**Heated ultrasonic cleaning tank for the bench**

**Who needs it and why**
- Workshops and laboratories clean tools, engine parts and glassware by hand. They want a bench machine that does it in warm water, detergent and ultrasound.
- It is a mid-priced product. We expect to sell 4,000 a year.

**The work**
- Takes pieces up to 400 × 200 × 100 mm, fully covered, and loose parts down to 10 mm across.
- Up to 5 kg per load, spread out, lifted from the hot bath with gloves.
- Working bath of at least 20 litres, with mild alkaline detergent.

**Cleaning**
- At least 750 W of ultrasonic power, between 35 and 45 kHz.
- Heat alone takes a full bath from 20 to 50 °C within 2½ hours. Settable to 70 °C.
- Temperature and time are set and shown. Heat and sound start separately.
- Keys work with wet hands at no more than 4 N.

**Emptying**
- Empties within 5 minutes, without a hose.
- Outlet has a G1/2 internal thread for the site's hose. Couplings are tightened to 10 N m.

**On the bench**
- Fits 750 × 400 × 400 mm (width, depth, height) with its lid on and the drain open or shut. The mains plug is extra.
- No more than 20 kg empty. Two people carry it, and either end must hold 200 N.

**Supply and safety**
- 230 V, 50 Hz, no more than 8 A, through a detachable lead with an IEC 60320 C13 connector.
- Designed to IEC 61010-1. Earth path below 0.1 ohm, and no opening to the electrical parts passes a 12 mm finger.
- Spills must run off outside the machine.
- Heating a dry tank must not overheat the machine, even if the temperature control fails.

**Open**
- Processes, suppliers and construction.

## Design

**What the bath has to hold**

A 400 × 200 mm piece needs a basket around it and water around the basket. I choose a 500 × 300 mm opening, 200 mm deep, with a small step 24 mm below the rim as the fill mark. Up to that step the tank holds about 24 litres.

The full machine then weighs about 17 + 24 + 5 = 46 kg, or 11.5 kg on each of four feet rated at 21 kg. Tank, water and work put roughly 400 N on the rim. Water pressure at the floor is only 1000 × 9.81 × 0.176 = 1.7 kPa, so vibration and heat matter more there than weight.

**A tank without seams**

A folded and welded box needs cheap tools, but its seams would lie in the corners of a vibrating floor, and tight corners hold dirt. I draw the tank from 1 mm 304 stainless in three stages with anneals between them. That asks for 55 mm corners, a 14 mm floor radius and walls that lean in by 1.5°. At 4,000 a year the press tools are reasonable. The drain is pierced last and is the only hole; everything else is held by studs or adhesive on the outside.

The basket is 4 mm stainless rod with welded mesh, 1.2 mm wire at 9 mm pitch. The 7.8 mm openings hold 10 mm parts and leave (7.8/9)² = 75% of the area open to the sound; perforated sheet would usually block more. Two ribs carry the floor. With 5 kg spread out, each takes 25 N over 248 mm: 25 × 248 / 8 / 6.28 mm³ = 123 MPa, below the 205 MPa yield of soft 304. The handles run down as legs and hold the ribs 14 mm off the tank floor.

**Electronics below, not beside**

With its drain lever open, the machine is already 666 mm wide. Boards laid flat beside the tank, even with their 80 mm side across, would make it at least 746 mm, which leaves almost no clearance within the 750 mm limit. Below the tank there is height to spare: the rim stands at 325 mm and the lid knob ends at about 342 mm.

The base has room for nine bays on a 160 × 90 mm grid. Seven take drivers, one the relay board and one the fan. The heat sinks end about 20 mm below the transducer bolts.

**Sound in seven pairs**

A transducer with 38 mm piezo rings is driven at 60 W, so 750 W needs thirteen. One large generator would force a single frequency on all of them, though each resonates slightly differently. One driver each would need more bays than the base has. I use matched pairs, so fourteen transducers: seven drivers that draw 120 W each, 840 W in all.

They stand in rows of five, four and five. The short middle row leaves space at its end for the drain pipe.

Each stack is an aluminium horn, two rings, two brass electrodes and a steel back mass. An M10 × 1 bolt at 50 N m gives about 50 / (0.2 × 0.010) = 25 kN, which is 26 MPa on the rings' 957 mm². That keeps the ceramic in compression. The horn flares to 48 mm and is bonded to the floor with rigid epoxy over a welded stud.

**Heat from outside the wall**

An immersion heater needs another hole and stands in the way of the basket. The floor is full of transducers. Two bought 250 W plates therefore sit on studs on the back wall, 25 to 75 mm above the floor. The thermistor is on the front wall, so it reads water and not heater. A bimetal cut-out between the plates breaks their current at 90 °C without help from the controller.

**A drain that gets pulled about**

A bent 18 mm tube leads from the floor to a threaded socket, a nipple and a bought ball valve, all with a 15 mm bore. If the tube alone held the valve, tightening a hose would twist its weld in a 1 mm floor. A 3 mm fork bolted to the end wall holds the nipple's hexagon and takes that twist once its 0.2 mm of play is used up. At 10 N m, its two bolts, 52 mm apart, carry 192 N each.

**Spills, wet hands and the case**

A mould for a shell half a metre long is hard to repay at this volume. The case is 1 mm stainless, punched and folded: front and ends in one piece, a louvred back spot welded to it, and a flat base. The tank's flange turns down outside the case, so spills run off the outer face. Silicone trim between them carries the load and keeps metal off metal.

The keys are printed on polyester film that runs unbroken over 16 mm holes. The film needs about 1.7 N at 0.25 mm and the switch behind it 1.6 N.

The fan blows out through 6 mm holes in the base. If a tenth of the 840 W is lost in the drivers and the fan gives half its free 58 m³/h, the air warms by about 9 K. The transducers and the hot tank add to that, so the boards' temperature must be measured at full sound over a 70 °C bath.

**Order of assembly**

1. Weld elbow, socket and studs to the tank. Bolt up the transducers and screw them on over wet epoxy, then fit heaters, cut-out and thermistor.
2. Join the case walls; fit handles, inlet, overlay and panel board.
3. Lay the trim and bond the tank in. Screw in the nipple, bolt on the fork, then fit the valve.
4. Build the base with feet, fan and boards. Open on its rear edge, it is wired up and then screwed on.
5. Add basket and lid.

**Check against the brief**

*Work and bath.* Met: 444 × 244 mm clear inside the basket, about 150 mm of water over its floor, 24 litres. The 5 kg load, spread out, is to be tested: the ribs hold by calculation, but the rim alone would reach 12.5 × 148 / 6.28 = 295 MPa between the handles, so it relies on the mesh wall welded below it. The rim must be of 5 mm rod: 12.5 × 148 / 12.27 = 151 MPa. A heavy piece on one rib is not covered.

*Sound.* The drivers take 840 W. If they lose a tenth, 756 W reaches the transducers, so the 750 W is to be tested. Frequency is expected just above 38 kHz, to be measured on bonded transducers.

*Heat.* 24 × 4.19 × 30 / 0.5 = 6,030 s, or 100 minutes before losses. The 2½ hours needs losses below 165 W on average: to be tested. Holding 70 °C is to be tested with the lid on.

*Controls.* Setting, display and separate starts are provided. Key force is about 3.3 N, to be tested.

*Emptying.* With a flow coefficient of 0.6 and the head falling from 230 to 54 mm, about 2½ minutes: met by calculation. The G1/2 thread is met. The 10 N m is to be tested: the fork's bolts hold it by calculation at 2 N m each (2 / (0.2 × 0.004) = 2,500 N of clamping, so 375 N at a friction of 0.15, against 192 N), but the pipe can turn by up to 1.7° before the fork stops it, and that strains the weld.

*Space, mass, lifting.* 666 × about 330 × 342 mm (392 mm with the higher lid) and 17 kg: met. At 200 N a handle pulls about 120 N on each screw; to be tested.

*Supply.* The C14 inlet is met. 1,370 / 230 = 6 A holds only at a power factor near one, so the current is to be tested.

*Safety.* Finger openings met: the slots are 4 mm wide and the fan holes 6 mm, and the nipple's hexagon leaves gaps of at most 4 mm in the drain's hole. Spills run off by the skirt and downward louvres, to be tested, above all at the drain's hole in the end wall, which has no seal. A soft silicone collar must close it, or spills can reach live boards. Earth resistance, IEC 61010-1 and dry heating are to be tested. The cut-out senses through thin stainless, which conducts slowly, and it resets itself, so a dry tank would cycle. Each heating plate must carry its own cut-out that stays open until the mains is switched off; its setting has to be found by test.

*Detergent.* 304 suits it. The plated brass valve is the weakest wetted part and needs a long soak in the hot detergent before release.

*Price.* Not costed. Whether it can sell as mid-priced has to be worked out before the press tools are ordered.

Some weak spots remain. Heaters and cut-out can be reached only by cutting the rim bond. The basket handles clear a full bath by about 3 mm before the load raises the water, so gloves get wet. At 70 °C that can scald: handles and lid top must rise by 50 mm, to a height of 392 mm, within the 400. Two litres of glass, 5 kg, lift the water by about 14 mm, which leaves 39 mm for gloved fingers. The flat floor keeps a film of water. The fork does not stop the valve being levered upward. A cracked weld would wet live boards, so the fork must become a clamp that grips the hexagon all round without play, and the weld needs a pull test, then a long run with hot baths and full sound, since the clamp ties the vibrating floor to the case. Some warm air may return through the base slots.

For the buyer: the model that follows does not yet have these five changes. I will not release the machine until all five are built in and tested.

design.py (build123d, millimetres) builds the pieces and their assembly, and ends with product, the parts list, where each made piece names the folder of its shop programs. Its other words: bodies: what moves as one, the first standing still; joins: how the copies of a body hold; joints: a tree, each at 0 in the pose drawn; after: joints that move first; holds_by: the pair that keeps a setting, or hand, or load; loose: taken away before the rest moves; order: each copy with the way it comes from, and how far; show: about six seconds of the product at work; carries: the load of its use; yearly: how many are made in a year; spec: the ratings, loads, sizes and flows of such a product; turn: leaves its place by turning; harnesses: wires and cables with their ends, holds and runs, cut to length. Part 1 of 2:

FILE: design.py
"""Heated 30 litre ultrasonic cleaner: 40 kHz, 840 W of sound, 500 W of heat."""
import math

from build123d import *


# Housing
SHEET, BEND_R = 1, 1
CASE_L, CASE_W = 520, 316
FOOT_H = 15
CASE_Z = FOOT_H + SHEET
LIP, LIP_SCREW = 18, 11  # lower lips with M4 clinch nuts
LONG_SCREWS, END_SCREWS = (-212, -70, 70, 212), (-110, 110)  # two flank each foot
LAP, LAP_SHORT = 16, 6  # spot-welded flanges of the back
SLOT_L, SLOT_W, SLOT_PITCH = 40, 4, 10  # vents
LOUVRE_L, LOUVRE_W, LOUVRE_H, LOUVRE_PITCH = 60, 8, 5, 12  # they open downward and shed what runs down the wall
BACK_VENTS, LOUVRES = [(x, 68) for x in (-120, 110, 180)], 5
INLET_AT, INLET_CUT = (-222, 88), (27.5, 47.5, 1)  # IEC 60320 C14 with switch and fuse
SEAL_W, SEAL_H, SEAL_WEB, SEAL_SHORT = 4, 4.5, 1.5, 8  # edge trim under the flange

# Tank
TANK_L, TANK_W, TANK_DEEP, TANK_R = 500, 300, 200, 55
RIM_Z = 325
FLANGE_L, FLANGE_W, FLANGE_R, SKIRT, SKIRT_R = 530, 326, 8, 5, 3
STEP_DOWN, STEP_W, STEP_H, STEP_R = 24, 5, 4, 4
TAPER, MOUTH_R, FLOOR_R = 1.5, 5, 14
FLOOR_Z = RIM_Z - TANK_DEEP
UNDER_Z = FLOOR_Z - SHEET
CASE_TOP = RIM_Z - SHEET - SEAL_WEB
LOWER_H = TANK_DEEP - STEP_DOWN - STEP_H
LEAN_IN = math.tan(math.radians(TAPER))

LID_L, LID_W, LID_R, LID_T = 520, 316, 6, 0.8
PLUG_L, PLUG_W, PLUG_R, PLUG_DEEP, PLUG_SLOPE, PLUG_EDGE = 494, 294, 52, 10, 3, 3
LID_FOOT, LID_YAW, LID_LEAN = (328, -27), -4.5, 6.25
KNOB_D, KNOB_NECK, KNOB_H = 40, 18, 26

# Basket
BASKET_L, BASKET_W, BASKET_R = 452, 252, 42  # inside the rim
BASKET_Z, BASKET_H = 141, 140
ROD, MESH, MESH_PITCH, WIRE_R = 4, 1.2, 9, 6
CROSS_WIRES, LONG_WIRES, UPRIGHTS, HOOPS = 49, 27, 148, 15
RIB_X, BAIL_W, BAIL_UP = 8.5 * MESH_PITCH, 15 * MESH_PITCH, 25
CAP_D, CAP_H = 8, 14

# Control panel: x, and height over the bench
OVERLAY_L, OVERLAY_H, OVERLAY_T, OVERLAY_Z = 252, 154, 0.25, 101
GROUP_X, DIGITS_Z, DIGITS_PITCH = 35, 97, 21
WINDOW_L, WINDOW_H = 17.5, 12
PANE_L, PANE_H, PANE_T, PANE_PLAY = 42, 16.5, 0.5, 0.25
KEY_SPREAD, SET_KEY_Z, START_KEY_Z = 12, 71.5, 54.5
KEY_HOLE, KEY_TRAVEL = 16, 0.25  # the printed keys flex over holes in the wall: 3.3 N with the switch
LAMP_D, LAMPS = 3.2, [(-10.5, 88.5), (10.5, 88.5)]
LAMP_L, LAMP_COLLAR, LAMP_TIGHT, LAMP_PLAY = 6.8, 4.4, 0.06, 0.5  # light pipes
PANEL_L, PANEL_H, PANEL_Z, PANEL_GAP = 140, 76, 80, 8
PANEL_POSTS = [(-62, 60), (0, 60), (62, 60), (-62, 110), (62, 110)]
TACT_H, DIGITS_SIZE = 8, (20.2, 16, 7)
PANES = [(s * GROUP_X, DIGITS_Z) for s in (-1, 1)]
DIGITS = [(x + s * DIGITS_PITCH / 2, z) for x, z in PANES for s in (-1, 1)]
SET_KEYS = [(x + s * KEY_SPREAD, SET_KEY_Z) for x, z in PANES for s in (-1, 1)]
START_KEYS = [(x, START_KEY_Z) for x, z in PANES]
KEYS = SET_KEYS + START_KEYS

# Side handles
GRIP_L, GRIP_H, GRIP_OUT, GRIP_R, GRIP_Z = 140, 40, 27, 10, 243
GRIP_WALL, GRIP_DRAFT, GRIP_EDGE, GRIP_MOUTH = 3, 4, 5, 96
GRIP_SCREW_X, GRIP_BOSS, GRIP_PILOT, GRIP_PILOT_DEEP = 57, 9, 3.4, 23.5

# Drain
PIPE_D, PIPE_WALL, PIPE_R, PIPE_PLAY = 18, 1.5, 27, 0.1
DRAIN_X, DRAIN_Y, DRAIN_Z = 182, 36, 71  # outside the circle that the nearest transducer's tags sweep
G_HALF, G_PITCH, G_CORE, G_DEEP = 20.955, 1.814, 19.2, 14.5  # G1/2, ISO 228
BORE = PIPE_D - 2 * PIPE_WALL
SOCKET_END, SOCKET_L, SOCKET_AF, SOCKET_SEAT, SOCKET_DRILL = 254.5, 26, 27, 6, 18  # it passes inside the wall as the tank goes in
NIPPLE_AF, NIPPLE_HEX, NIPPLE_THREAD, NIPPLE_GAP = 24, 6, 13, 0.5  # R1/2 (ISO 7) is tight before its hexagon seats
VALVE_L, VALVE_AF, VALVE_HOLE = 51, 28, 32
VALVE_BALL, VALVE_STEM, VALVE_H, VALVE_REACH, LEVER_W = 21, 8, 44, 92, 13
PLATE_L, PLATE_H, PLATE_T, PLATE_R, PLATE_PLAY = 72, 42, 3, 4, 0.2  # a fork that leads torque and knocks into the wall
PLATE_SCREWS, PLATE_DROP, PLATE_SET, PLATE_WASHER = (-26, 26), 9, 7, 1.6  # wide holes let the plate follow the welded pipe
SOCKET_X, NIPPLE_X = SOCKET_END - SOCKET_L, SOCKET_END + NIPPLE_GAP + NIPPLE_HEX / 2
VALVE_X = NIPPLE_X + NIPPLE_HEX / 2 + NIPPLE_GAP + VALVE_L / 2
FORK_W, FORK_DEEP = NIPPLE_AF + 2 * PLATE_PLAY, PLATE_H / 2 - PLATE_DROP + NIPPLE_AF / math.sqrt(3) + PLATE_PLAY

# Transducers, in rows of five, four and five; each rings at 40.5 kHz free and 38 kHz bonded, and is driven just above that
PITCH_X, PITCH_Y = 88, 80
HORN_D, HORN_H, HORN_BRIM, HORN_CONE, HORN_RECESS = 48, 23, 4, 13, (14, 2)
RING_D, RING_BORE, RING_T = 38, 15, 5
FOIL_T, TAG_L, TAG_W, TAG_HOLE, TAG_TURN = 0.3, 10, 6.5, 2.5, 15
MASS_H, MASS_BORE, BREAK = 8, 10.5, 0.5
STUD_M, STUD_PITCH, STUD_L = 10, 1, 10  # M10 x 1
BOLT_L, SLEEVE_D, SLEEVE_WALL, SLEEVE_L = 30, 14.5, 2, 10.3
LIVE_AT = HORN_H + RING_T
EARTH_AT = LIVE_AT + FOIL_T + RING_T
MASS_AT = EARTH_AT + FOIL_T
PAIRS = [[(i * PITCH_X, j * PITCH_Y) for i, j in pair] for pair in (  # each pair shares a driver
    ((-2, 1), (-1, 1)), ((-2, -1), (-1.5, 0)), ((-1, -1), (0, -1)), ((-0.5, 0), (0, 1)),
    ((1, 1), (2, 1)), ((0.5, 0), (1.5, 0)), ((1, -1), (2, -1)))]

# Heating
HEATER_L, HEATER_H, HEATER_T, HEATER_EAR = 130, 50, 5, 7
HEATER_XS, HEATER_UP = (-86, 86), 50  # their ears flank the cut-out
EAR_T, EAR_HOLE, EAR_WASHER_T = 1.6, 5.6, 0.6
CUTOUT_SIZE, SENSOR_SIZE = (9, 22, 5), (6, 14, 4)
SENSOR_X, SENSOR_UP = 90, 70  # on the front wall, in the water that the heaters warm

# Earthing
TANK_EARTH, CASE_EARTH, BASE_EARTH, TAB_EARTH = (-212, 30), (-180, 88), (-229, 30), (-238, 42)
RING_LUG_T, LOCK_T = 0.8, 0.5

# Base and what stands on it
BASE_L, BASE_W = CASE_L - 2, CASE_W - 2
BOARD_L, BOARD_W, BOARD_T, BOARD_R, BOARD_HOLE = 120, 80, 1.6, 2, 3.2
BOARD_POSTS = [(x, y) for x in (-55, 55) for y in (-35, 35)]
POST_D, POST_H, BAY_X, BAY_Y = 4.2, 10, 160, 90
DRIVERS = [(i * BAY_X, j * BAY_Y) for i, j in ((-1, 0), (-1, -1), (0, -1), (0, 0), (1, 1), (1, 0), (1, -1))]
RELAY_AT = (-BAY_X, BAY_Y)
BOARD_Z = FOOT_H + POST_H
POSTS = [(x + u, y + v) for x, y in [*DRIVERS, RELAY_AT] for u, v in BOARD_POSTS]
SINK_W, SINK_DEEP, SINK_H, SINK_BACK, SINK_CORE, FIN_T, FINS = 25, 12.5, 26, 3, 8, 1.5, 6
SINKS, FET_HOLE_Z, FET_TAB = [(-43, -17.5), (-43, 9.5)], 16.5, 2.5
FET_ROW, FET_STAGGER = 3.1, 4.2  # the drain's leg is bent forward for creepage
FAN_AT, FAN_S, FAN_T, FAN_EAR, FAN_PITCH, FAN_BORE, FAN_HUB = (0, 92), 92, 25, 4, 82.5, 88, 48
GRILLE_D, GRILLE_PITCH = 6, 8
GUARD_WIRE, GUARD_PITCH = 1.6, 6.5
BASE_VENTS, BASE_SLOTS = [(x, y) for x in (-80, 80) for y in (-85, -10)], 5
BRIDGE_L, BRIDGE_W, BRIDGE_H = 20, 4, 3  # lanced for cable ties
LOOM_XS, LOOM_YS = [i * BAY_X + 71 for i in (-1, 0, 1)], (100, 30, -47)  # one loom beside each column of drivers
BRIDGES = {**{(i, j): (x, y, 90) for i, x in enumerate(LOOM_XS) for j, y in enumerate(LOOM_YS)},  # x, y, angle
           "mains front": (-160, -45, 0), "mains rear": (88, 68, 90), "fan": (-70, 80, 0), "supply": (-231, 80, 90),
           "panel rear": (-70, 30, 90), "panel front": (-70, -121, 90)}
FEET, FOOT_SEAT, FOOT_WASHER = [(x, y) for x in (-235, 235) for y in (-133, 133)], 4.2, 12.6  # partly under the lips
FAN_SCREWS = [(FAN_AT[0] + i * FAN_PITCH / 2, FAN_AT[1] + j * FAN_PITCH / 2) for i in (-1, 1) for j in (-1, 1)]
GRILLE = [(FAN_AT[0] + i * GRILLE_PITCH, FAN_AT[1] + j * GRILLE_PITCH) for i in range(-5, 6) for j in range(-5, 6)
          if FAN_HUB / 2 - GRILLE_D / 2 < math.hypot(i, j) * GRILLE_PITCH < FAN_BORE / 2 - GRILLE_D / 3]
BASE_SCREWS = ([(x, s * (CASE_W / 2 - LIP_SCREW)) for s in (-1, 1) for x in LONG_SCREWS]
               + [(s * (CASE_L / 2 - LIP_SCREW), y) for s in (-1, 1) for y in END_SCREWS])
CLEAR_M4, CLEAR_M5, CLINCH_M4, CLINCH_M5 = 4.5, 5.3, 5.4, 6.4
PAN_HEADS = {3: (5.6, 2.4), 4: (8, 3.1), 4.2: (8, 3.5), 5: (9.5, 3.7)}
NUTS = {3: (5.5, 2.4), 4: (7, 3.2)}

UP = (Align.CENTER, Align.CENTER, Align.MIN)
DOWN = (Align.CENTER, Align.CENTER, Align.MAX)
FLIP = Rot(180, 0, 0)
FRONT = Plane.XZ.offset(CASE_W / 2)
BACK = Plane.XZ.offset(-CASE_W / 2)
ENDS = [Plane((s * CASE_L / 2, 0, 0), x_dir=(0, s, 0), z_dir=(s, 0, 0)) for s in (1, -1)]


def row(count, pitch):
    return [(k - (count - 1) / 2) * pitch for k in range(count)]


def on(plane, x, z, out=0):
    return Location(plane) * Pos(x, z, out)


def edges_at(part, z):
    return [e for e in part.edges() if abs(e.start_point().Z - z) + abs(e.position_at(0.5).Z - z) < 1e-3]


# ---- Pressings

def tank_levels():
    """Height, inset from the opening and edge radius, from the mouth down."""
    return [(TANK_DEEP, 0, MOUTH_R), (TANK_DEEP - STEP_DOWN, 0, STEP_R), (LOWER_H, STEP_W, STEP_R), (0, STEP_W + LOWER_H * LEAN_IN, FLOOR_R)]


def lid_levels():
    return [(LID_T, LID_T, PLUG_EDGE + LID_T), (LID_T - PLUG_DEEP, LID_T + PLUG_SLOPE, PLUG_EDGE)]


def sunk_block(outline, edge, opening, levels):
    """A block with a rounded hollow: the upper face of a pressing."""
    top, bottom = levels[0][0], levels[-1][0] - 10
    with BuildPart() as block:
        with BuildSketch(Plane.XY.offset(bottom)):
            RectangleRounded(*outline)
        extrude(amount=top - bottom)
        fillet(edges_at(block, top), edge)
        for z, inset, _ in levels:
            with BuildSketch(Plane.XY.offset(z)):
                RectangleRounded(opening[0] - 2 * inset, opening[1] - 2 * inset, opening[2] - inset)
        loft(ruled=True, mode=Mode.SUBTRACT)
        for z, _, radius in levels:
            fillet([e for e in edges_at(block, z) if abs(e.center().X) < opening[0] / 2 + 1 and abs(e.center().Y) < opening[1] / 2 + 1], radius)
    return block.part


def tank_block():
    return sunk_block((FLANGE_L, FLANGE_W, FLANGE_R), SKIRT_R, (TANK_L, TANK_W, TANK_R), tank_levels())


def lid_block():
    return sunk_block((LID_L + 20, LID_W + 20, LID_R + 10), SKIRT_R, (PLUG_L, PLUG_W, PLUG_R), lid_levels())


def make_tank():
    with BuildPart() as tank:
        add(tank_block())
        offset(amount=-SHEET, openings=tank.faces().sort_by(Axis.Z)[0])
        with BuildSketch(Plane.XY.offset(TANK_DEEP - SKIRT)):
            Rectangle(FLANGE_L + 10, FLANGE_W + 10)
            RectangleRounded(FLANGE_L - 10, FLANGE_W - 10, FLANGE_R, mode=Mode.SUBTRACT)
        extrude(amount=-TANK_DEEP - 20, mode=Mode.SUBTRACT)
        with Locations((DRAIN_X, DRAIN_Y, 0)):
            Cylinder((PIPE_D + PIPE_PLAY) / 2, 4 * SHEET, mode=Mode.SUBTRACT)
    return tank.part


def make_lid():
    with BuildPart() as lid:
        add(lid_block())
        offset(amount=-LID_T, openings=lid.faces().sort_by(Axis.Z)[0])
        with BuildSketch():
            RectangleRounded(LID_L, LID_W, LID_R)
        extrude(amount=2 * PLUG_DEEP, both=True, mode=Mode.INTERSECT)
    return lid.part


# ---- Folded sheet

def folded(width, depth):
    """Section of a channel that opens toward +y; the outside of its web lies on y = 0."""
    with BuildSketch() as section:
        with Locations((0, depth)):
            RectangleRounded(width, 2 * depth, BEND_R + SHEET)
            RectangleRounded(width - 2 * SHEET, 2 * (depth - SHEET), BEND_R, mode=Mode.SUBTRACT)
        Rectangle(width, depth, align=(Align.CENTER, Align.MIN), mode=Mode.INTERSECT)
    return section.sketch


def lip(length, screws):
    """A lower lip along x that turns in toward +y, with holes for its nuts."""
    bend = BEND_R + SHEET
    with BuildPart() as part:
        with BuildSketch(Plane.YZ):
            with Locations((LIP, LIP)):
                RectangleRounded(2 * LIP, 2 * LIP, bend)
                RectangleRounded(2 * (LIP - SHEET), 2 * (LIP - SHEET), BEND_R, mode=Mode.SUBTRACT)
            Rectangle(LIP, bend, align=Align.MIN, mode=Mode.INTERSECT)
        extrude(amount=length / 2, both=True)
        with Locations(*[(x, LIP_SCREW) for x in screws]):
            Hole(CLINCH_M4 / 2)
    return part.part


WALL_Z = CASE_Z + BEND_R + SHEET
LONG_LIP, END_LIP = CASE_L - 2 * (BEND_R + 2 * SHEET), CASE_W - 2 * (LIP + SHEET)


def make_housing():
    with BuildPart() as housing:
        with BuildSketch(Plane((0, -CASE_W / 2, WALL_Z))):
            add(folded(CASE_L, CASE_W))
        extrude(amount=CASE_TOP - WALL_Z)
        with Locations((0, -CASE_W / 2, CASE_Z)):
            add(lip(LONG_LIP, LONG_SCREWS))
        with Locations(*[Location((s * CASE_L / 2, 0, CASE_Z), s * 90) for s in (-1, 1)]):
            add(lip(END_LIP, END_SCREWS))
        with BuildSketch(FRONT):
            with Locations(*PANES):
                Rectangle(PANE_L + 2 * PANE_PLAY, PANE_H + 2 * PANE_PLAY)
            for places, d in ((PANEL_POSTS, POST_D), (KEYS, KEY_HOLE), (LAMPS, LAMP_D)):
                with Locations(*places):
                    Circle(d / 2)
        with BuildSketch(*ENDS):
            with Locations((-GRIP_SCREW_X, GRIP_Z), (GRIP_SCREW_X, GRIP_Z)):
                Circle(CLEAR_M4 / 2)
        with BuildSketch(ENDS[0]):
            with Locations((DRAIN_Y, DRAIN_Z)):
                Circle(VALVE_HOLE / 2)
                with Locations(*[(y, -PLATE_DROP) for y in PLATE_SCREWS]):
                    Circle(CLEAR_M4 / 2)
        extrude(amount=-SHEET, mode=Mode.SUBTRACT)
    return housing.part


def louvre_hood():
    """Open along its edge at -y."""
    with BuildPart() as hood:
        with BuildSketch(Plane.XZ):
            Trapezoid(LOUVRE_L, LOUVRE_H, 45, align=(Align.CENTER, Align.MIN))
        extrude(amount=LOUVRE_W / 2, both=True)
        split(bisect_by=Plane((0, LOUVRE_W / 2, 0), z_dir=(0, LOUVRE_H, LOUVRE_W)), keep=Keep.BOTTOM)
    return hood.part


def make_back_panel():
    with BuildPart() as back:
        with BuildSketch(Plane((0, CASE_W / 2, WALL_Z + LAP_SHORT), x_dir=(-1, 0, 0), z_dir=(0, 0, 1))):
            add(folded(CASE_L - 2 * SHEET, LAP))
        extrude(amount=CASE_TOP - WALL_Z - 2 * LAP_SHORT)
        with Locations((0, (CASE_W - SHEET) / 2, WALL_Z)):
            Box(LONG_LIP, SHEET, CASE_TOP - WALL_Z, align=UP)
        with Locations(Location((0, CASE_W / 2, CASE_Z), 180)):
            add(lip(LONG_LIP, LONG_SCREWS))
        with BuildSketch(BACK):
            with Locations(INLET_AT):
                RectangleRounded(*INLET_CUT)
        extrude(amount=SHEET, mode=Mode.SUBTRACT)
        for inward, mode in ((0, Mode.ADD), (SHEET, Mode.SUBTRACT)):
            with Locations(*[on(BACK, *p, inward) * Rot(0, 180, 0) for p in BACK_VENTS]), GridLocations(0, LOUVRE_PITCH, 1, LOUVRES):
                add(louvre_hood(), mode=mode)
    return back.part


def make_base_plate():
    with BuildPart() as base:
        with BuildSketch():
            Rectangle(BASE_L, BASE_W)
            for places, d in ((BASE_SCREWS + FAN_SCREWS, CLEAR_M4), (POSTS, POST_D), (FEET, CLINCH_M5), (GRILLE, GRILLE_D)):
                with Locations(*places):
                    Circle(d / 2, mode=Mode.SUBTRACT)
            with Locations(*BASE_VENTS), GridLocations(0, SLOT_PITCH, 1, BASE_SLOTS):
                SlotOverall(SLOT_L, SLOT_W, mode=Mode.SUBTRACT)
            with Locations(*[Location((x, y), angle) for x, y, angle in BRIDGES.values()]):
                Rectangle(BRIDGE_L, BRIDGE_W, mode=Mode.SUBTRACT)
        extrude(amount=SHEET)
        arch = [(-BRIDGE_L / 2, 0), (BRIDGE_H - BRIDGE_L / 2, BRIDGE_H), (BRIDGE_L / 2 - BRIDGE_H, BRIDGE_H), (BRIDGE_L / 2, 0)]
        with BuildSketch(*[Plane(Location((x, y), angle) * Rot(90, 0, 0)) for x, y, angle in BRIDGES.values()]):
            Polygon(*arch[::-1], *[(u, z + SHEET) for u, z in arch], align=None)
        extrude(amount=BRIDGE_W / 2, both=True)
    return base.part


def make_valve_plate():
    with BuildPart() as plate:
        with BuildSketch():
            RectangleRounded(PLATE_L, PLATE_H, PLATE_R)
            with Locations((0, PLATE_H / 2)):
                Rectangle(FORK_W, 2 * FORK_DEEP, mode=Mode.SUBTRACT)
            with Locations(*[(x, 0) for x in PLATE_SCREWS]):
                Circle(PLATE_SET / 2, mode=Mode.SUBTRACT)
        extrude(amount=PLATE_T)
    return plate.part


def seal_section():
    half, slot, leg = SEAL_W / 2, SHEET / 2, SEAL_WEB - SEAL_H
    return [(-half, leg), (-slot, leg), (-slot, 0), (slot, 0), (slot, leg), (half, leg), (half, SEAL_WEB), (-half, SEAL_WEB)]


def make_seal(wall):
    with BuildPart() as seal:
        with BuildSketch(Plane.YZ):
            Polygon(*seal_section(), align=None)
        extrude(amount=(wall - SEAL_SHORT) / 2, both=True)
    return seal.part


# ---- Wire and tube: each path is (diameter, bend radius, corners)

def u_path(d, width, height, radius=WIRE_R):
    return d, radius, [(-width / 2, 0, height), (-width / 2, 0, 0), (width / 2, 0, 0), (width / 2, 0, height)]


def hoop_path(d):
    x, y, butt = (BASKET_L + d) / 2, (BASKET_W + d) / 2, 0.05
    return d, BASKET_R + d / 2, [(butt, -y, 0), (x, -y, 0), (x, y, 0), (-x, y, 0), (-x, -y, 0), (-butt, -y, 0)]


BAIL_Z = BASKET_Z + BASKET_H + BAIL_UP
PATHS = {
    "rim": hoop_path(ROD),
    "rib": u_path(ROD, BASKET_W - ROD, BASKET_H + ROD / 2),
    "bail": u_path(ROD, BAIL_W, BAIL_Z - FLOOR_Z - CAP_D / 2),
    "drain": (PIPE_D, PIPE_R, [(DRAIN_X, DRAIN_Y, FLOOR_Z), (DRAIN_X, DRAIN_Y, DRAIN_Z), (SOCKET_X + SOCKET_SEAT, DRAIN_Y, DRAIN_Z)]),
}


def make_bent(name, wall=0):
    d, radius, corners = PATHS[name]
    with BuildPart() as part:
        with BuildLine() as path:
            FilletPolyline(*corners, radius=radius)
        with BuildSketch(Plane(corners[0], z_dir=Vector(corners[1]) - Vector(corners[0]))):
            Circle(d / 2)
            if wall:
                Circle(d / 2 - wall, mode=Mode.SUBTRACT)
        sweep(path=path.wire())
    return part.part


def basket_outline(grow):
    with BuildSketch(mode=Mode.PRIVATE) as outline:
        RectangleRounded(BASKET_L + 2 * grow, BASKET_W + 2 * grow, BASKET_R + grow)
    return outline.sketch


def make_mesh_wall():
    """A band of welded mesh that hangs from the rim at z = 0."""
    inner, outer = basket_outline(-MESH / 2).wire(), basket_outline(MESH / 2).wire()
    middle = inner.param_at_point((0, (BASKET_W - MESH) / 2))
    with BuildPart() as uprights:
        with BuildSketch(Plane.XY.offset(ROD / 2)):
            with Locations(*[inner @ ((middle + k / UPRIGHTS) % 1) for k in range(UPRIGHTS)]):
                Circle(MESH / 2)
        extrude(amount=-(ROD + MESH) / 2 - HOOPS * MESH_PITCH)
    with BuildPart() as hoop:
        with BuildSketch(outer ^ 0):
            Circle(MESH / 2)
        sweep(path=outer)
    return Part([*uprights.solids(), *[Pos(0, 0, -(k + 1) * MESH_PITCH) * hoop.solid() for k in range(HOOPS)]])


def make_mesh_floor():
    """A panel of welded mesh that lies on the ribs at z = 0, trimmed to the wall."""
    wires = []
    for plane, count, z in ((Plane.YZ, LONG_WIRES, MESH / 2), (Plane.XZ, CROSS_WIRES, 1.5 * MESH)):
        with BuildPart() as layer:
            with BuildSketch(plane):
                with Locations((0, z)), GridLocations(MESH_PITCH, 0, count, 1):
                    Circle(MESH / 2)
            extrude(amount=BASKET_L, both=True)
            extrude(basket_outline(MESH), ROD, both=True, mode=Mode.INTERSECT)
        wires += layer.solids()
    return Part(wires)


def make_foot_cap():
    with BuildPart() as cap:
        Sphere(CAP_D / 2)
        Cylinder(CAP_D / 2, CAP_H - CAP_D / 2, align=UP)
        Cylinder(ROD / 2, CAP_H, align=UP, mode=Mode.SUBTRACT)
    return cap.part


# ---- Round pieces: each outline is (radius, z)

def turned(outline):
    with BuildPart() as part:
        with BuildSketch(Plane.XZ):
            Polygon(*outline, align=None)
        revolve(axis=Axis.Z)
    return part.part


def make_horn():
    face, waist, thread, (recess, deep) = HORN_D / 2, RING_D / 2, STUD_M / 2, HORN_RECESS
    return turned([(recess / 2, 0), (face - BREAK, 0), (face, BREAK), (face, HORN_BRIM), (waist, HORN_BRIM + HORN_CONE),
                   (waist, HORN_H - BREAK), (waist - BREAK, HORN_H), (thread, HORN_H), (thread, deep), (recess / 2, deep)])


def make_back_mass():
    with BuildPart() as mass:
        Cylinder(RING_D / 2, MASS_H, align=UP)
        chamfer(mass.edges().filter_by(GeomType.CIRCLE), BREAK)
        Hole(MASS_BORE / 2)
    return mass.part


def make_drain_socket():
    with BuildPart() as socket:
        with BuildSketch():
            RegularPolygon(SOCKET_AF / 2, 6, major_radius=False)
            Circle(BORE / 2, mode=Mode.SUBTRACT)
        extrude(amount=SOCKET_L)
        Cylinder((PIPE_D + PIPE_PLAY) / 2, SOCKET_SEAT, align=UP, mode=Mode.SUBTRACT)
        with Locations((0, 0, SOCKET_L)):
            Cylinder(G_CORE / 2, SOCKET_DRILL, align=DOWN, mode=Mode.SUBTRACT)
            Cylinder(G_HALF / 2, G_DEEP, align=DOWN, mode=Mode.SUBTRACT)  # G1/2 port
    return socket.part


def ring(outer, inner, height):
    with BuildPart() as part:
        Cylinder(outer / 2, height, align=UP)
        Hole(inner / 2)
    return part.part


def make_piezo_ring(stock=0):
    return ring(RING_D, RING_BORE, RING_T + stock)


def make_sleeve():
    return ring(SLEEVE_D, SLEEVE_D - 2 * SLEEVE_WALL, SLEEVE_L)


TAG_X = RING_D / 2 + TAG_L - TAG_W / 2


def make_electrode():
    with BuildPart() as electrode:
        with BuildSketch():
            Circle(RING_D / 2)
            SlotCenterPoint((TAG_X / 2, 0), (TAG_X, 0), TAG_W)
            Circle(RING_BORE / 2, mode=Mode.SUBTRACT)
            with Locations((TAG_X, 0)):
                Circle(TAG_HOLE / 2, mode=Mode.SUBTRACT)
        extrude(amount=FOIL_T)
    return electrode.part


# ---- Mouldings

def grip_block(inset):
    with BuildPart() as block:
        with BuildSketch():
            RectangleRounded(GRIP_L - 2 * inset, GRIP_H - 2 * inset, GRIP_R - inset)
        extrude(amount=GRIP_OUT - inset, taper=GRIP_DRAFT)
        fillet(block.edges().group_by(Axis.Z)[-1], GRIP_EDGE - inset)
    return block.part


def grip_mouth():
    with BuildPart() as mouth:
        with BuildSketch():
            with Locations((0, -GRIP_H / 2)):
                Rectangle(GRIP_MOUTH, GRIP_H / 2)
        extrude(amount=GRIP_OUT - GRIP_WALL, taper=GRIP_DRAFT)
    return mouth.part


def make_side_handle():
    """A hood that the fingers enter from below."""
    with BuildPart() as handle:
        add(grip_block(0))
        add([grip_block(GRIP_WALL), grip_mouth()], mode=Mode.SUBTRACT)
        with Locations((-GRIP_SCREW_X, 0), (GRIP_SCREW_X, 0)):
            Cone(GRIP_BOSS / 2, GRIP_BOSS / 2 + 0.3, GRIP_OUT - GRIP_WALL, align=UP)
        fillet([e for e in edges_at(handle, GRIP_OUT - GRIP_WALL) if e.is_closed], 1)
        with Locations((-GRIP_SCREW_X, 0), (GRIP_SCREW_X, 0)):
            Cone(GRIP_PILOT / 2, GRIP_PILOT / 2 - 0.22, GRIP_PILOT_DEEP, align=UP, mode=Mode.SUBTRACT)
    return handle.part


# ---- Panel and boards

def make_overlay():
    with BuildPart() as overlay:
        with BuildSketch():
            with Locations((0, OVERLAY_Z)):
                RectangleRounded(OVERLAY_L, OVERLAY_H, 1)
            with Locations(*DIGITS):
                RectangleRounded(WINDOW_L, WINDOW_H, 0.5, mode=Mode.SUBTRACT)
            with Locations(*LAMPS):
                Circle(LAMP_D / 2 + LAMP_PLAY, mode=Mode.SUBTRACT)
        extrude(amount=OVERLAY_T)
    return overlay.part


def make_pane():
    with BuildPart() as pane:
        with BuildSketch():
            RectangleRounded(PANE_L, PANE_H, 1)
        extrude(amount=PANE_T)
    return pane.part


def bare_board(length, width, holes):
    with BuildPart() as board:
        with BuildSketch():
            RectangleRounded(length, width, BOARD_R)
            with Locations(*holes):
                Circle(BOARD_HOLE / 2, mode=Mode.SUBTRACT)
        extrude(amount=BOARD_T)
    return board.part


SINK_SCREWS = [(x - SINK_CORE / 2, y) for x, y in SINKS]


def make_driver_board():
    return bare_board(BOARD_L, BOARD_W, BOARD_POSTS + SINK_SCREWS)


def make_relay_board():
    return bare_board(BOARD_L, BOARD_W, BOARD_POSTS)


def make_panel_board():
    return bare_board(PANEL_L, PANEL_H, [(x, z - PANEL_Z) for x, z in PANEL_POSTS])


def sink_section():
    """The transistor's face lies on x = 0; the fins point to -x."""
    points = [(0, SINK_W / 2), (0, -SINK_W / 2)]
    fins = row(FINS, (SINK_W - FIN_T) / (FINS - 1))
    for k, y in enumerate(fins):
        points += [(-SINK_DEEP, y - FIN_T / 2), (-SINK_DEEP, y + FIN_T / 2)]
        if k < FINS - 1:
            root = SINK_CORE if k == FINS // 2 - 1 else SINK_BACK
            points += [(-root, y + FIN_T / 2), (-root, fins[k + 1] - FIN_T / 2)]
    return points[::-1]


SINK_TAP, SINK_DRILL = 6.5, 9


def make_heat_sink():
    with BuildPart() as sink:
        with BuildSketch():
            Polygon(*sink_section(), align=None)
        extrude(amount=SINK_H)
        with Locations(Location((0, 0, FET_HOLE_Z), (0, 90, 0))):
            Hole(3 / 2)
        with Locations((-SINK_CORE / 2, 0, 0)):
            Cylinder(3 / 2, SINK_TAP, align=UP, mode=Mode.SUBTRACT)
            Cylinder(2.5 / 2, SINK_DRILL, align=UP, mode=Mode.SUBTRACT)
    return sink.part


# ---- Bought parts

def make_pan_screw(d, length, pointed=False):
    head, high = PAN_HEADS[d]
    with BuildPart() as screw:
        Cylinder(head / 2, high, align=UP)
        fillet(screw.edges().group_by(Axis.Z)[-1], high / 2)
        tip = 0.8 * d if pointed else 0
        Cylinder(d / 2, length - tip, align=DOWN)
        if pointed:
            with Locations((0, 0, -length)):
                Cone(0.1 * d, d / 2, tip, align=UP)
        with Locations(Location((0, 0, high), 0), Location((0, 0, high), 90)):
            Box(0.55 * head, 0.12 * head, high, mode=Mode.SUBTRACT)
    return screw.part


def make_bolt():
    with BuildPart() as bolt:
        Cylinder(8, 10, align=UP)
        chamfer(bolt.edges().group_by(Axis.Z)[-1], 1)
        Cylinder(STUD_M / 2, BOLT_L, align=DOWN)
        with BuildSketch(Plane.XY.offset(10)):
            RegularPolygon(4, 6, major_radius=False)
        extrude(amount=-5.5, mode=Mode.SUBTRACT)
    return bolt.part


def make_nut(d):
    flats, high = NUTS[d]
    with BuildPart() as nut:
        with BuildSketch():
            RegularPolygon(flats / 2, 6, major_radius=False)
            Circle(d / 2, mode=Mode.SUBTRACT)
        extrude(amount=high)
    return nut.part


def make_weld_stud(d, length):
    with BuildPart() as stud:
        Cylinder((d + 1.5) / 2, 1, align=UP)
        Cylinder(d / 2, length, align=UP)
    return stud.part


def make_lock_nut():
    with BuildPart() as nut:
        add(make_nut(4))
        Cylinder(6.6 / 2, 5, align=UP)
        Hole(4 / 2)
    return nut.part


def make_clinch_nut(d, shank, body):
    with BuildPart() as nut:
        Cylinder(body / 2, 2, align=UP)
        Cylinder(shank / 2, 0.9, align=DOWN)
        Hole(d / 2)
    return nut.part


def make_foot():
    with BuildPart() as foot:
        Cone(25 / 2, 30 / 2, FOOT_H, align=DOWN)
        fillet(foot.edges().group_by(Axis.Z)[0], 1.5)
        Hole(CLEAR_M5 / 2)
        with Locations((0, 0, -FOOT_SEAT)):
            Cylinder(11 / 2, FOOT_H, align=DOWN, mode=Mode.SUBTRACT)
            Cylinder(FOOT_WASHER / 2, 1, align=UP, mode=Mode.SUBTRACT)
    return foot.part


def make_foot_washer():
    with BuildPart() as washer:
        with Locations((0, 0, -FOOT_SEAT)):
            Cylinder(FOOT_WASHER / 2, 1, align=UP)
            Hole(CLEAR_M5 / 2)
    return washer.part


def make_knob():
    with BuildPart() as knob:
        with Locations((0, 0, KNOB_H)):
            Cylinder(KNOB_D / 2, 10, align=DOWN)
        fillet(knob.edges().filter_by(GeomType.CIRCLE), 4)
        Cone(KNOB_NECK / 2 + 2, KNOB_NECK / 2, KNOB_H - 10, align=UP)
        Cylinder(6 / 2, 15, align=UP, mode=Mode.SUBTRACT)
        Cylinder(4.5, 1.5, align=UP, mode=Mode.SUBTRACT)
    return knob.part


def make_nipple():
    with BuildPart() as nipple:
        with BuildSketch():
            RegularPolygon(NIPPLE_AF / 2, 6, major_radius=False)
        extrude(amount=NIPPLE_HEX / 2, both=True)
        Cylinder(G_HALF / 2, NIPPLE_HEX + 2 * NIPPLE_THREAD)
        Hole(BORE / 2)
    return nipple.part


def make_valve_body():
    with BuildPart() as body:
        Cylinder(VALVE_BALL / 2 + 2.5, VALVE_L - 2 * G_DEEP - 1, rotation=(0, 90, 0))
        chamfer(body.edges().filter_by(GeomType.CIRCLE), 1.5)
        for side in (-1, 1):
            with BuildSketch(Plane.YZ.offset(side * VALVE_L / 2)):
                RegularPolygon(VALVE_AF / 2, 6, major_radius=False)
            extrude(amount=-side * (G_DEEP + 1))
        Cylinder(VALVE_STEM / 2 + 3, 0.66 * VALVE_H, align=UP)
        Cylinder(BORE / 2, VALVE_L, rotation=(0, 90, 0), mode=Mode.SUBTRACT)
        with Locations(*[(side * (VALVE_L - G_DEEP) / 2, 0, 0) for side in (-1, 1)]):
            Cylinder(G_HALF / 2, G_DEEP, rotation=(0, 90, 0), mode=Mode.SUBTRACT)  # G1/2 ports
        Sphere(VALVE_BALL / 2 + 0.15, mode=Mode.SUBTRACT)
        Cylinder(VALVE_STEM / 2 + 0.1, VALVE_H, align=UP, mode=Mode.SUBTRACT)
    return body.part


def make_valve_lever():
    low, thick, wide = 0.66 * VALVE_H + 0.3, 2.7, LEVER_W
    with BuildPart() as lever:
        Sphere(VALVE_BALL / 2)
        Cylinder(VALVE_STEM / 2, low + 2 * thick + 2, align=UP)
        Cylinder(BORE / 2, VALVE_L, rotation=(0, 90, 0), mode=Mode.SUBTRACT)
        with BuildSketch(Plane.XZ):
            with BuildLine():
                strip = Polyline((-wide / 2, low + thick / 2), (11, low + thick / 2), (24, VALVE_H - thick), (VALVE_REACH - 1, VALVE_H - thick))
            trace(strip, thick)
        extrude(amount=wide / 2, both=True)
        with BuildSketch(Plane.YZ.offset(27)):
            with Locations((0, VALVE_H - thick)):
                RectangleRounded(wide + 3, 2 * thick, 0.9 * thick)
        extrude(amount=VALVE_REACH - 27)
        with BuildSketch(Plane.XY.offset(low + thick)):
            RegularPolygon(0.8 * VALVE_STEM, 6, major_radius=False)
        extrude(amount=0.55 * VALVE_STEM)
    return lever.part


def make_fan_frame():
    with BuildPart() as frame:
        with BuildSketch(Plane.XY, Plane.XY.offset(FAN_T - FAN_EAR)):
            RectangleRounded(FAN_S, FAN_S, 4)
        extrude(amount=FAN_EAR)
        Cylinder(FAN_S / 2 - 0.2, FAN_T, align=UP)
        Hole(FAN_BORE / 2)
        Cylinder(FAN_HUB / 2, 3.2, align=UP)
        with PolarLocations((FAN_HUB + FAN_BORE) / 4, 3, start_angle=180):
            Box((FAN_BORE - FAN_HUB) / 2 + 2, 4.8, 3.2, align=UP)
        with GridLocations(FAN_PITCH, FAN_PITCH, 2, 2):
            Hole(4.3 / 2)
    return frame.part


def make_fan_rotor():
    with BuildPart() as rotor:
        with Locations((0, 0, 3.6)):
            Cylinder(FAN_HUB / 2, FAN_T - 4.1, align=UP)
        fillet(rotor.edges().group_by(Axis.Z)[-1], 2)
        with Locations((0, 0, 14)), PolarLocations(30.5, 5):
            Box(20, 26, 1.5, rotation=(40, 0, 0))
    return rotor.part


def make_fan_guard():
    """Rings and spokes stand one wire above the eyes; the wire is drawn square"""
    eye = FAN_PITCH / math.sqrt(2)
    with BuildPart() as guard:
        with BuildSketch():
            with PolarLocations(eye, 4, start_angle=45):
                Circle(4)
                Rectangle(eye - FAN_BORE / 2, GUARD_WIRE, align=(Align.MAX, Align.CENTER))
                Circle(CLEAR_M4 / 2, mode=Mode.SUBTRACT)
        with BuildSketch(Plane.XY.offset(GUARD_WIRE)):
            for k in range(6):
                Circle(FAN_BORE / 2 - k * GUARD_PITCH)
                Circle(FAN_BORE / 2 - k * GUARD_PITCH - GUARD_WIRE, mode=Mode.SUBTRACT)
            for angle in (-45, 45):
                Rectangle(FAN_BORE + 10, GUARD_WIRE, rotation=angle)
        extrude(amount=GUARD_WIRE)
    return guard.part


INLET_TABS = {"L": (-7, -15.5), "N": (7, -15.5), "E": (0, -11.5), "L1": (-4, 10.5), "N1": (4, 10.5), "L2": (-4, 17.5), "N2": (4, 17.5)}
INLET_DEEP, ROCKER_AT = 24, (0, 14, 2)


def make_inlet():
    with BuildPart() as inlet:
        with BuildSketch():
            RectangleRounded(31, 51.5, 2)
        extrude(amount=3)
        with BuildSketch():
            RectangleRounded(INLET_CUT[0] - 0.4, INLET_CUT[1] - 0.4, 2.3)
        extrude(amount=-INLET_DEEP)
        with BuildSketch(Plane.XY.offset(3)):
            with Locations((0, -13.5)):
                Polygon((-12.3, -8.3), (12.3, -8.3), (12.3, 3.3), (7.3, 8.3), (-7.3, 8.3), (-12.3, 3.3), align=None)
        extrude(amount=-16.5, mode=Mode.SUBTRACT)
        with Locations(*[(*INLET_TABS[pin], -14) for pin in "LNE"]):
            Box(2, 4, 15.5, align=UP)
        with Locations(*[(x, y, -INLET_DEEP) for x, y in INLET_TABS.values()]):
            Box(0.8, 4.8, 16)
        with Locations((0, ROCKER_AT[1], 3)):
            Box(19.2, 13, 18, mode=Mode.SUBTRACT)
        with BuildSketch(Plane.XZ):  # snaps behind the panel
            edge = INLET_CUT[0] / 2
            Polygon((edge - 0.5, -SHEET - 7), (edge + 1, -SHEET - 0.1), (edge - 0.5, -SHEET - 0.1), align=None)
            mirror(about=Plane.YZ)
        extrude(amount=4, both=True)
        with BuildSketch(Plane.XY.offset(3)):  # fuse drawer
            Rectangle(24, 8)
            Rectangle(23, 7, mode=Mode.SUBTRACT)
        extrude(amount=-1.5, mode=Mode.SUBTRACT)
    return inlet.part


def make_rocker():
    with BuildPart() as rocker:
        with BuildSketch(Plane.XZ):
            Polygon((-8.2, -3), (8.2, -3), (8.8, 3.2), (0, 1.8), (-8.8, 3.2), align=None)
        extrude(amount=6.3, both=True)
    return rocker.part


def make_tact_body():
    with BuildPart() as body:
        Box(6, 6, 3.5, align=UP)
        with GridLocations(7.5, 4.5, 2, 2):
            Box(1.5, 0.7, 0.3, align=UP)
        with Locations((0, 0, 2.7 - KEY_TRAVEL)):
            Cylinder(1.85, 2, align=UP, mode=Mode.SUBTRACT)
    return body.part


def make_tact_button():
    with BuildPart() as button:
        with Locations((0, 0, TACT_H)):
            Cylinder(1.75, TACT_H - 2.7, align=DOWN)
    return button.part


def make_earth_tab():
    with BuildPart() as tab:
        Box(6.3, 12, 0.8, align=(Align.CENTER, Align.MIN, Align.MIN))
        Box(6.3, 0.8, 10, align=UP)
    return tab.part


def make_light_pipe():
    with BuildPart() as pipe:
        Cylinder((LAMP_D + LAMP_TIGHT) / 2, LAMP_L, align=DOWN)
        with Locations((0, 0, -OVERLAY_T - SHEET)):
            Cylinder(LAMP_COLLAR / 2, 1, align=DOWN)
    return pipe.part


def make_block(size):
    with BuildPart() as block:
        Box(*size, align=UP)
    return block.part


def make_mosfet():
    """TO-220F, moulded all over so that its sink is not live; upright, with its back on x = 0."""
    with BuildPart() as fet:
        with Locations((0, 0, 4)):
            Box(4.6, 10, 9, align=(Align.MIN, Align.CENTER, Align.MIN))
            Box(FET_TAB, 10, 15.8, align=(Align.MIN, Align.CENTER, Align.MIN))
        with Locations((FET_ROW, 0, 0)), GridLocations(0, 5.08, 1, 2):
            Box(0.5, 1.4, 4, align=UP)
        with BuildSketch(Plane.XZ):
            with BuildLine():
                leg = Polyline((FET_ROW, 4), (FET_ROW, 2.5), (FET_ROW + FET_STAGGER, 2), (FET_ROW + FET_STAGGER, 0))
            trace(leg, 0.5)
        extrude(amount=0.7, both=True)
        with Locations(Location((0, 0, FET_HOLE_Z), (0, 90, 0))):
            Hole(3.2 / 2)
    return fet.part


HEATER_STUD = HEATER_L / 2 + HEATER_EAR
CUTOUT_STUD = -CUTOUT_SIZE[1] / 2 - HEATER_EAR


def eared(size, studs):
    """A flat unit on a thin plate with ears that go over M3 weld studs."""
    with BuildPart() as unit:
        Box(*size, align=UP)
        with BuildSketch():
            for stud in studs:
                SlotCenterPoint((stud[0] / 2, stud[1] / 2), stud, min(size[0], 14))
        extrude(amount=EAR_T)
        with Locations(*studs):
            Hole(EAR_HOLE / 2)
    return unit.part


def make_heater():
    return eared((HEATER_L, HEATER_H, HEATER_T), [(-HEATER_STUD, 0), (HEATER_STUD, 0)])


def make_cutout():
    return eared(CUTOUT_SIZE, [(0, CUTOUT_STUD)])


# ---- Places

def tank_wall(up):
    """The outside of the tank's back wall, that far above the floor."""
    return Pos(0, TANK_W / 2 - STEP_W - (LOWER_H - up) * LEAN_IN, FLOOR_Z + up) * Rot(-90 - TAPER, 0, 0) * Pos(0, 0, SHEET)


def heading(a, b):
    return math.degrees(math.atan2(b[1] - a[1], b[0] - a[0]))


STACKS = [Location((*a, UNDER_Z), heading(a, b)) * FLIP for pair in PAIRS for a, b in (pair, pair[::-1])]
LIVE_FOILS = [s * Location((0, 0, LIVE_AT), TAG_TURN) for s in STACKS]
EARTH_FOILS = [s * Location((0, 0, EARTH_AT), -TAG_TURN) for s in STACKS]
HOT_WALL, SENSOR = tank_wall(HEATER_UP), Pos(SENSOR_X, 0) * Rot(0, 0, 180) * tank_wall(SENSOR_UP)
HOT_STUDS = [HOT_WALL * Pos(x + s * HEATER_STUD, 0) for x in HEATER_XS for s in (-1, 1)] + [HOT_WALL * Pos(0, CUTOUT_STUD)]
EARTH_STUDS = [on(BACK, *CASE_EARTH, SHEET), Pos(*TANK_EARTH, UNDER_Z) * FLIP, Pos(*BASE_EARTH, CASE_Z)]
EARTH_TAB = on(BACK, *TAB_EARTH, SHEET)
GRIPS = [on(end, 0, GRIP_Z) for end in ENDS]
SINK_PLACES = [Pos(x + u, y + v, BOARD_Z + BOARD_T) for x, y in DRIVERS for u, v in SINKS]
INLET = on(BACK, *INLET_AT) * Rot(0, 180, 0)
VALVE, PLATE = Pos(VALVE_X, DRAIN_Y, DRAIN_Z), on(ENDS[0], DRAIN_Y, DRAIN_Z - PLATE_DROP)
BAIL_X = (BASKET_L - ROD) / 2
LID = Location((*LID_FOOT, 0), LID_YAW) * Rot(0, 90 - LID_LEAN, 0) * Pos(-LID_L / 2, 0, 0)
KNOB = LID * Pos(0, 0, LID_T - PLUG_DEEP)

if __name__ == "__main__":
    m3x6, m3x8, m4x6, m4x12, m4x35, m5x10 = (make_pan_screw(*size) for size in ((3, 6), (3, 8), (4, 6), (4, 12), (4, 35), (5, 10)))
    tapping, bolt, m3_nut, m4_nut, lock_nut = make_pan_screw(4.2, 13, True), make_bolt(), make_nut(3), make_nut(4), make_lock_nut()
    lip_nut, clinch_nut, ear_washer = make_clinch_nut(4, CLINCH_M4, 7.9), make_clinch_nut(5, CLINCH_M5, 8.7), ring(8, 3.2, EAR_WASHER_T)
    m3_stud, m4_stud, lock_washer, light_pipe = make_weld_stud(3, 8), make_weld_stud(4, 10), ring(8, 4.3, LOCK_T), make_light_pipe()
    post, panel_post, foot, washer = ring(POST_D, 3, POST_H), ring(POST_D, 3, PANEL_GAP), make_foot(), make_foot_washer()
    stud, horn, piezo, electrode = make_weld_stud(STUD_M, STUD_L), make_horn(), make_piezo_ring(), make_electrode()
    sleeve, mass, heater, handle = make_sleeve(), make_back_mass(), make_heater(), make_side_handle()
    driver, sink, fet = make_driver_board(), make_heat_sink(), make_mosfet()
    tact, button, plate_washer = make_tact_body(), make_tact_button(), ring(12, 4.3, PLATE_WASHER)
    pane, digits, long_seal, end_seal, cap = make_pane(), make_block(DIGITS_SIZE), make_seal(CASE_L), make_seal(CASE_W), make_foot_cap()
    rib, bail = make_bent("rib"), make_bent("bail")
    across = lambda x, z=BASKET_Z: Location((x, 0, z), 90)
    assembly = Compound(children=[
        Location() * make_housing(),  # Housing-1
        Location() * make_back_panel(),  # Back panel-1
        *[Pos(0, s * (CASE_W - SHEET) / 2, CASE_TOP) * long_seal for s in (-1, 1)],  # Long rim seal
        *[across(s * (CASE_L - SHEET) / 2, CASE_TOP) * end_seal for s in (-1, 1)],  # End rim seal
        *[g * handle for g in GRIPS],  # Side handle
        *[g * Pos(s * GRIP_SCREW_X, 0, -SHEET) * FLIP * tapping for g in GRIPS for s in (-1, 1)],  # Handle screw
        INLET * make_inlet(),  # Mains inlet-1
        INLET * Location(ROCKER_AT, (0, -9, 0)) * make_rocker(),  # Mains rocker-1
        *[p * m4_stud for p in EARTH_STUDS],  # Earth stud
        *[p * Pos(0, 0, 1 + RING_LUG_T) * lock_washer for p in EARTH_STUDS],  # Earth washer
        *[p * Pos(0, 0, 1 + RING_LUG_T + LOCK_T) * m4_nut for p in EARTH_STUDS],  # Earth nut
        EARTH_TAB * make_earth_tab(),  # Earth tab-1
        on(FRONT, 0, 0) * make_overlay(),  # Overlay-1
        *[on(FRONT, *p, -PANE_T) * pane for p in PANES],  # Display window
        *[on(FRONT, *p, OVERLAY_T) * light_pipe for p in LAMPS],  # Light pipe
        on(FRONT, 0, PANEL_Z, -PANEL_GAP - BOARD_T) * make_panel_board(),  # Panel board-1
        *[on(FRONT, *p, -PANEL_GAP) * digits for p in DIGITS],  # LED display
        *[on(FRONT, *p, -PANEL_GAP) * tact for p in KEYS],  # Tact switch
        *[on(FRONT, *p, -PANEL_GAP) * button for p in KEYS],  # Tact button
        *[on(FRONT, *p) * FLIP * panel_post for p in PANEL_POSTS],  # Panel standoff
        *[on(FRONT, *p, -PANEL_GAP - BOARD_T) * FLIP * m3x6 for p in PANEL_POSTS],  # Panel screw
        Pos(0, 0, FLOOR_Z) * make_tank(),  # Tank-1
        Location() * make_bent("drain", PIPE_WALL),  # Drain elbow-1
        Location((SOCKET_X, DRAIN_Y, DRAIN_Z), (0, 90, 0)) * make_drain_socket(),  # Drain socket-1
        Location((NIPPLE_X, DRAIN_Y, DRAIN_Z), (0, 90, 0)) * make_nipple(),  # Drain nipple-1
        VALVE * make_valve_body(),  # Drain valve-1
        VALVE * Rot(0, 0, -90) * make_valve_lever(),  # Valve lever-1
        PLATE * Pos(0, 0, -SHEET - PLATE_T) * make_valve_plate(),  # Valve plate-1
        *[PLATE * Pos(y, 0) * m4x12 for y in PLATE_SCREWS],  # Plate screw
        *[PLATE * Pos(y, 0, -SHEET - PLATE_T) * FLIP * plate_washer for y in PLATE_SCREWS],  # Plate washer
        *[PLATE * Pos(y, 0, -SHEET - PLATE_T - PLATE_WASHER) * FLIP * lock_nut for y in PLATE_SCREWS],  # Plate nut
        *[s * stud for s in STACKS],  # Transducer stud
        *[s * horn for s in STACKS],  # Horn
        *[s * Pos(0, 0, z) * piezo for z in (HORN_H, LIVE_AT + FOIL_T) for s in STACKS],  # Piezo ring
        *[p * electrode for p in LIVE_FOILS + EARTH_FOILS],  # Electrode
        *[s * Pos(0, 0, HORN_H) * sleeve for s in STACKS],  # Insulating sleeve
        *[s * Pos(0, 0, MASS_AT) * mass for s in STACKS],  # Back mass
        *[s * Pos(0, 0, MASS_AT + MASS_H) * bolt for s in STACKS],  # Preload bolt
        *[HOT_WALL * Pos(x, 0) * heater for x in HEATER_XS],  # Heater
        HOT_WALL * make_cutout(),  # Thermal cut-out-1
        *[p * m3_stud for p in HOT_STUDS],  # Heater stud
        *[p * Pos(0, 0, EAR_T) * ear_washer for p in HOT_STUDS],  # Heater washer
        *[p * Pos(0, 0, EAR_T + EAR_WASHER_T) * m3_nut for p in HOT_STUDS],  # Heater nut
        SENSOR * make_block(SENSOR_SIZE),  # Thermistor-1
        Pos(0, 0, FOOT_H) * make_base_plate(),  # Base plate-1
        *[Pos(*p, CASE_Z + SHEET) * lip_nut for p in BASE_SCREWS],  # Lip nut
        *[Pos(*p, FOOT_H) * FLIP * m4x6 for p in BASE_SCREWS],  # Base screw
        *[Pos(*p, FOOT_H) * foot for p in FEET],  # Foot
        *[Pos(*p, FOOT_H) * washer for p in FEET],  # Foot washer
        *[Pos(*p, FOOT_H - FOOT_SEAT) * FLIP * m5x10 for p in FEET],  # Foot screw
        *[Pos(*p, CASE_Z) * clinch_nut for p in FEET],  # Clinch nut
        Pos(*FAN_AT, CASE_Z) * make_fan_frame(),  # Fan frame-1
        Pos(*FAN_AT, CASE_Z) * make_fan_rotor(),  # Fan rotor-1
        Pos(*FAN_AT, CASE_Z + FAN_T) * make_fan_guard(),  # Fan guard-1
        *[Pos(*p, FOOT_H) * FLIP * m4x35 for p in FAN_SCREWS],  # Fan screw
        *[Pos(*p, CASE_Z + FAN_T + GUARD_WIRE) * lock_nut for p in FAN_SCREWS],  # Fan nut
        *[Pos(*p, FOOT_H) * post for p in POSTS],  # Board standoff
        *[Pos(*p, BOARD_Z + BOARD_T) * m3x6 for p in POSTS],  # Board screw
        Pos(*RELAY_AT, BOARD_Z) * make_relay_board(),  # Relay board-1
        *[Pos(*p, BOARD_Z) * driver for p in DRIVERS],  # Driver board
        *[p * sink for p in SINK_PLACES],  # Heat sink
        *[p * fet for p in SINK_PLACES],  # MOSFET
        *[p * Location((FET_TAB, 0, FET_HOLE_Z), (0, 90, 0)) * m3x8 for p in SINK_PLACES],  # Tab screw
        *[p * Pos(-SINK_CORE / 2, 0, -BOARD_T) * FLIP * m3x6 for p in SINK_PLACES],  # Sink screw
        Pos(0, 0, BASKET_Z + BASKET_H) * make_bent("rim"),  # Basket rim-1
        Pos(0, 0, BASKET_Z + BASKET_H) * make_mesh_wall(),  # Mesh wall-1
        Pos(0, 0, BASKET_Z + ROD / 2) * make_mesh_floor(),  # Mesh floor-1
        *[across(s * RIB_X) * rib for s in (-1, 1)],  # Basket rib
        *[across(s * BAIL_X, BAIL_Z) * FLIP * bail for s in (-1, 1)],  # Basket handle
        *[Pos(s * BAIL_X, t * BAIL_W / 2, FLOOR_Z + CAP_D / 2) * cap for s in (-1, 1) for t in (-1, 1)],  # Foot cap
        LID * make_lid(),  # Lid-1
        KNOB * make_weld_stud(6, 12),  # Knob stud-1
        KNOB * make_knob(),  # Lid knob-1
    ])


def every(name, count, first=1):
    return [f"{name}-{k}" for k in range(first, first + count)]


def made(folder, material, finish):
    return {"folder": folder, "material": material, "finish": finish}


def bought(name, material, finish, grams, **more):
    return {"bought": name, "material": material, "finish": finish, "grams": grams, **more}


def thread(male, d, pitch, start, end):
    return {"male": male, "d": d, "pitch": pitch, "from": start, "to": end}

def weld_stud(d, pitch, length):
    size = f"M{d} x {pitch} x {length}" if d == STUD_M else f"M{d} x {length}"
    return bought(f"weld stud {size}, ISO 13918 PT, A2", STEEL, BRIGHT, d * d * length / 150, threads=[thread(True, d, pitch, (0, 0, 1), (0, 0, length))])


def put(copies, way, travel=30):
    return {"put": [copies] if isinstance(copies, str) else copies, "from": list(way), "travel": travel}


def cooled_switch(k):
    """A transistor is screwed to its sink first; then both go on the board."""
    steps = [{"put": [f"Heat sink-{k}"]}, put(f"MOSFET-{k}", RIGHT), put(f"Tab screw-{k}", RIGHT)]
    return [{"group": f"sink {k}", "steps": steps}, put(f"@sink {k}", ABOVE)]


def transducer(k):
    """Bolted at 50 N m with the horn's knurl in a collet, then aged, measured, and paired within 100 Hz."""
    stack = [f"Insulating sleeve-{k}", f"Piezo ring-{k}", f"Electrode-{k}", f"Piezo ring-{N + k}", f"Electrode-{N + k}", f"Back mass-{k}"]
    return {"group": f"transducer {k}", "steps": [{"put": [f"Horn-{k}"]}, *[put(c, BELOW) for c in stack], put(f"Preload bolt-{k}", BELOW, 50)]}


def at(place, *point):
    return list((place * Pos(*point)).position)


def toward(place, *way):
    return list(Vector(at(place, *way)) - place.position)


STEEL, BRIGHT = "stainless steel 304", "stainless steel"
VALVE_NAME = "ball valve G1/2, female, lever, DN 15, 30 bar"
FAN_NAME = "mains axial fan 92 x 92 x 25, 230 V 12 W, 58 m3/h"
INLET_NAME = "IEC appliance inlet with switch and fuse, C14, 10 A, snap-in, 1 mm"
TACT_NAME = "tactile switch 6 x 6 x 8, surface mount, 1.6 N"
MESH_NAME = f"welded wire mesh, {MESH} wire at {MESH_PITCH} pitch, stainless, from the roll"
FOOT_NAME = "rubber foot 30 x 15, screw hole M5, 21 kg"
ABOVE, BELOW, RIGHT, LEFT, AHEAD, BEHIND = (0, 0, 1), (0, 0, -1), (1, 0, 0), (-1, 0, 0), (0, -1, 0), (0, 1, 0)
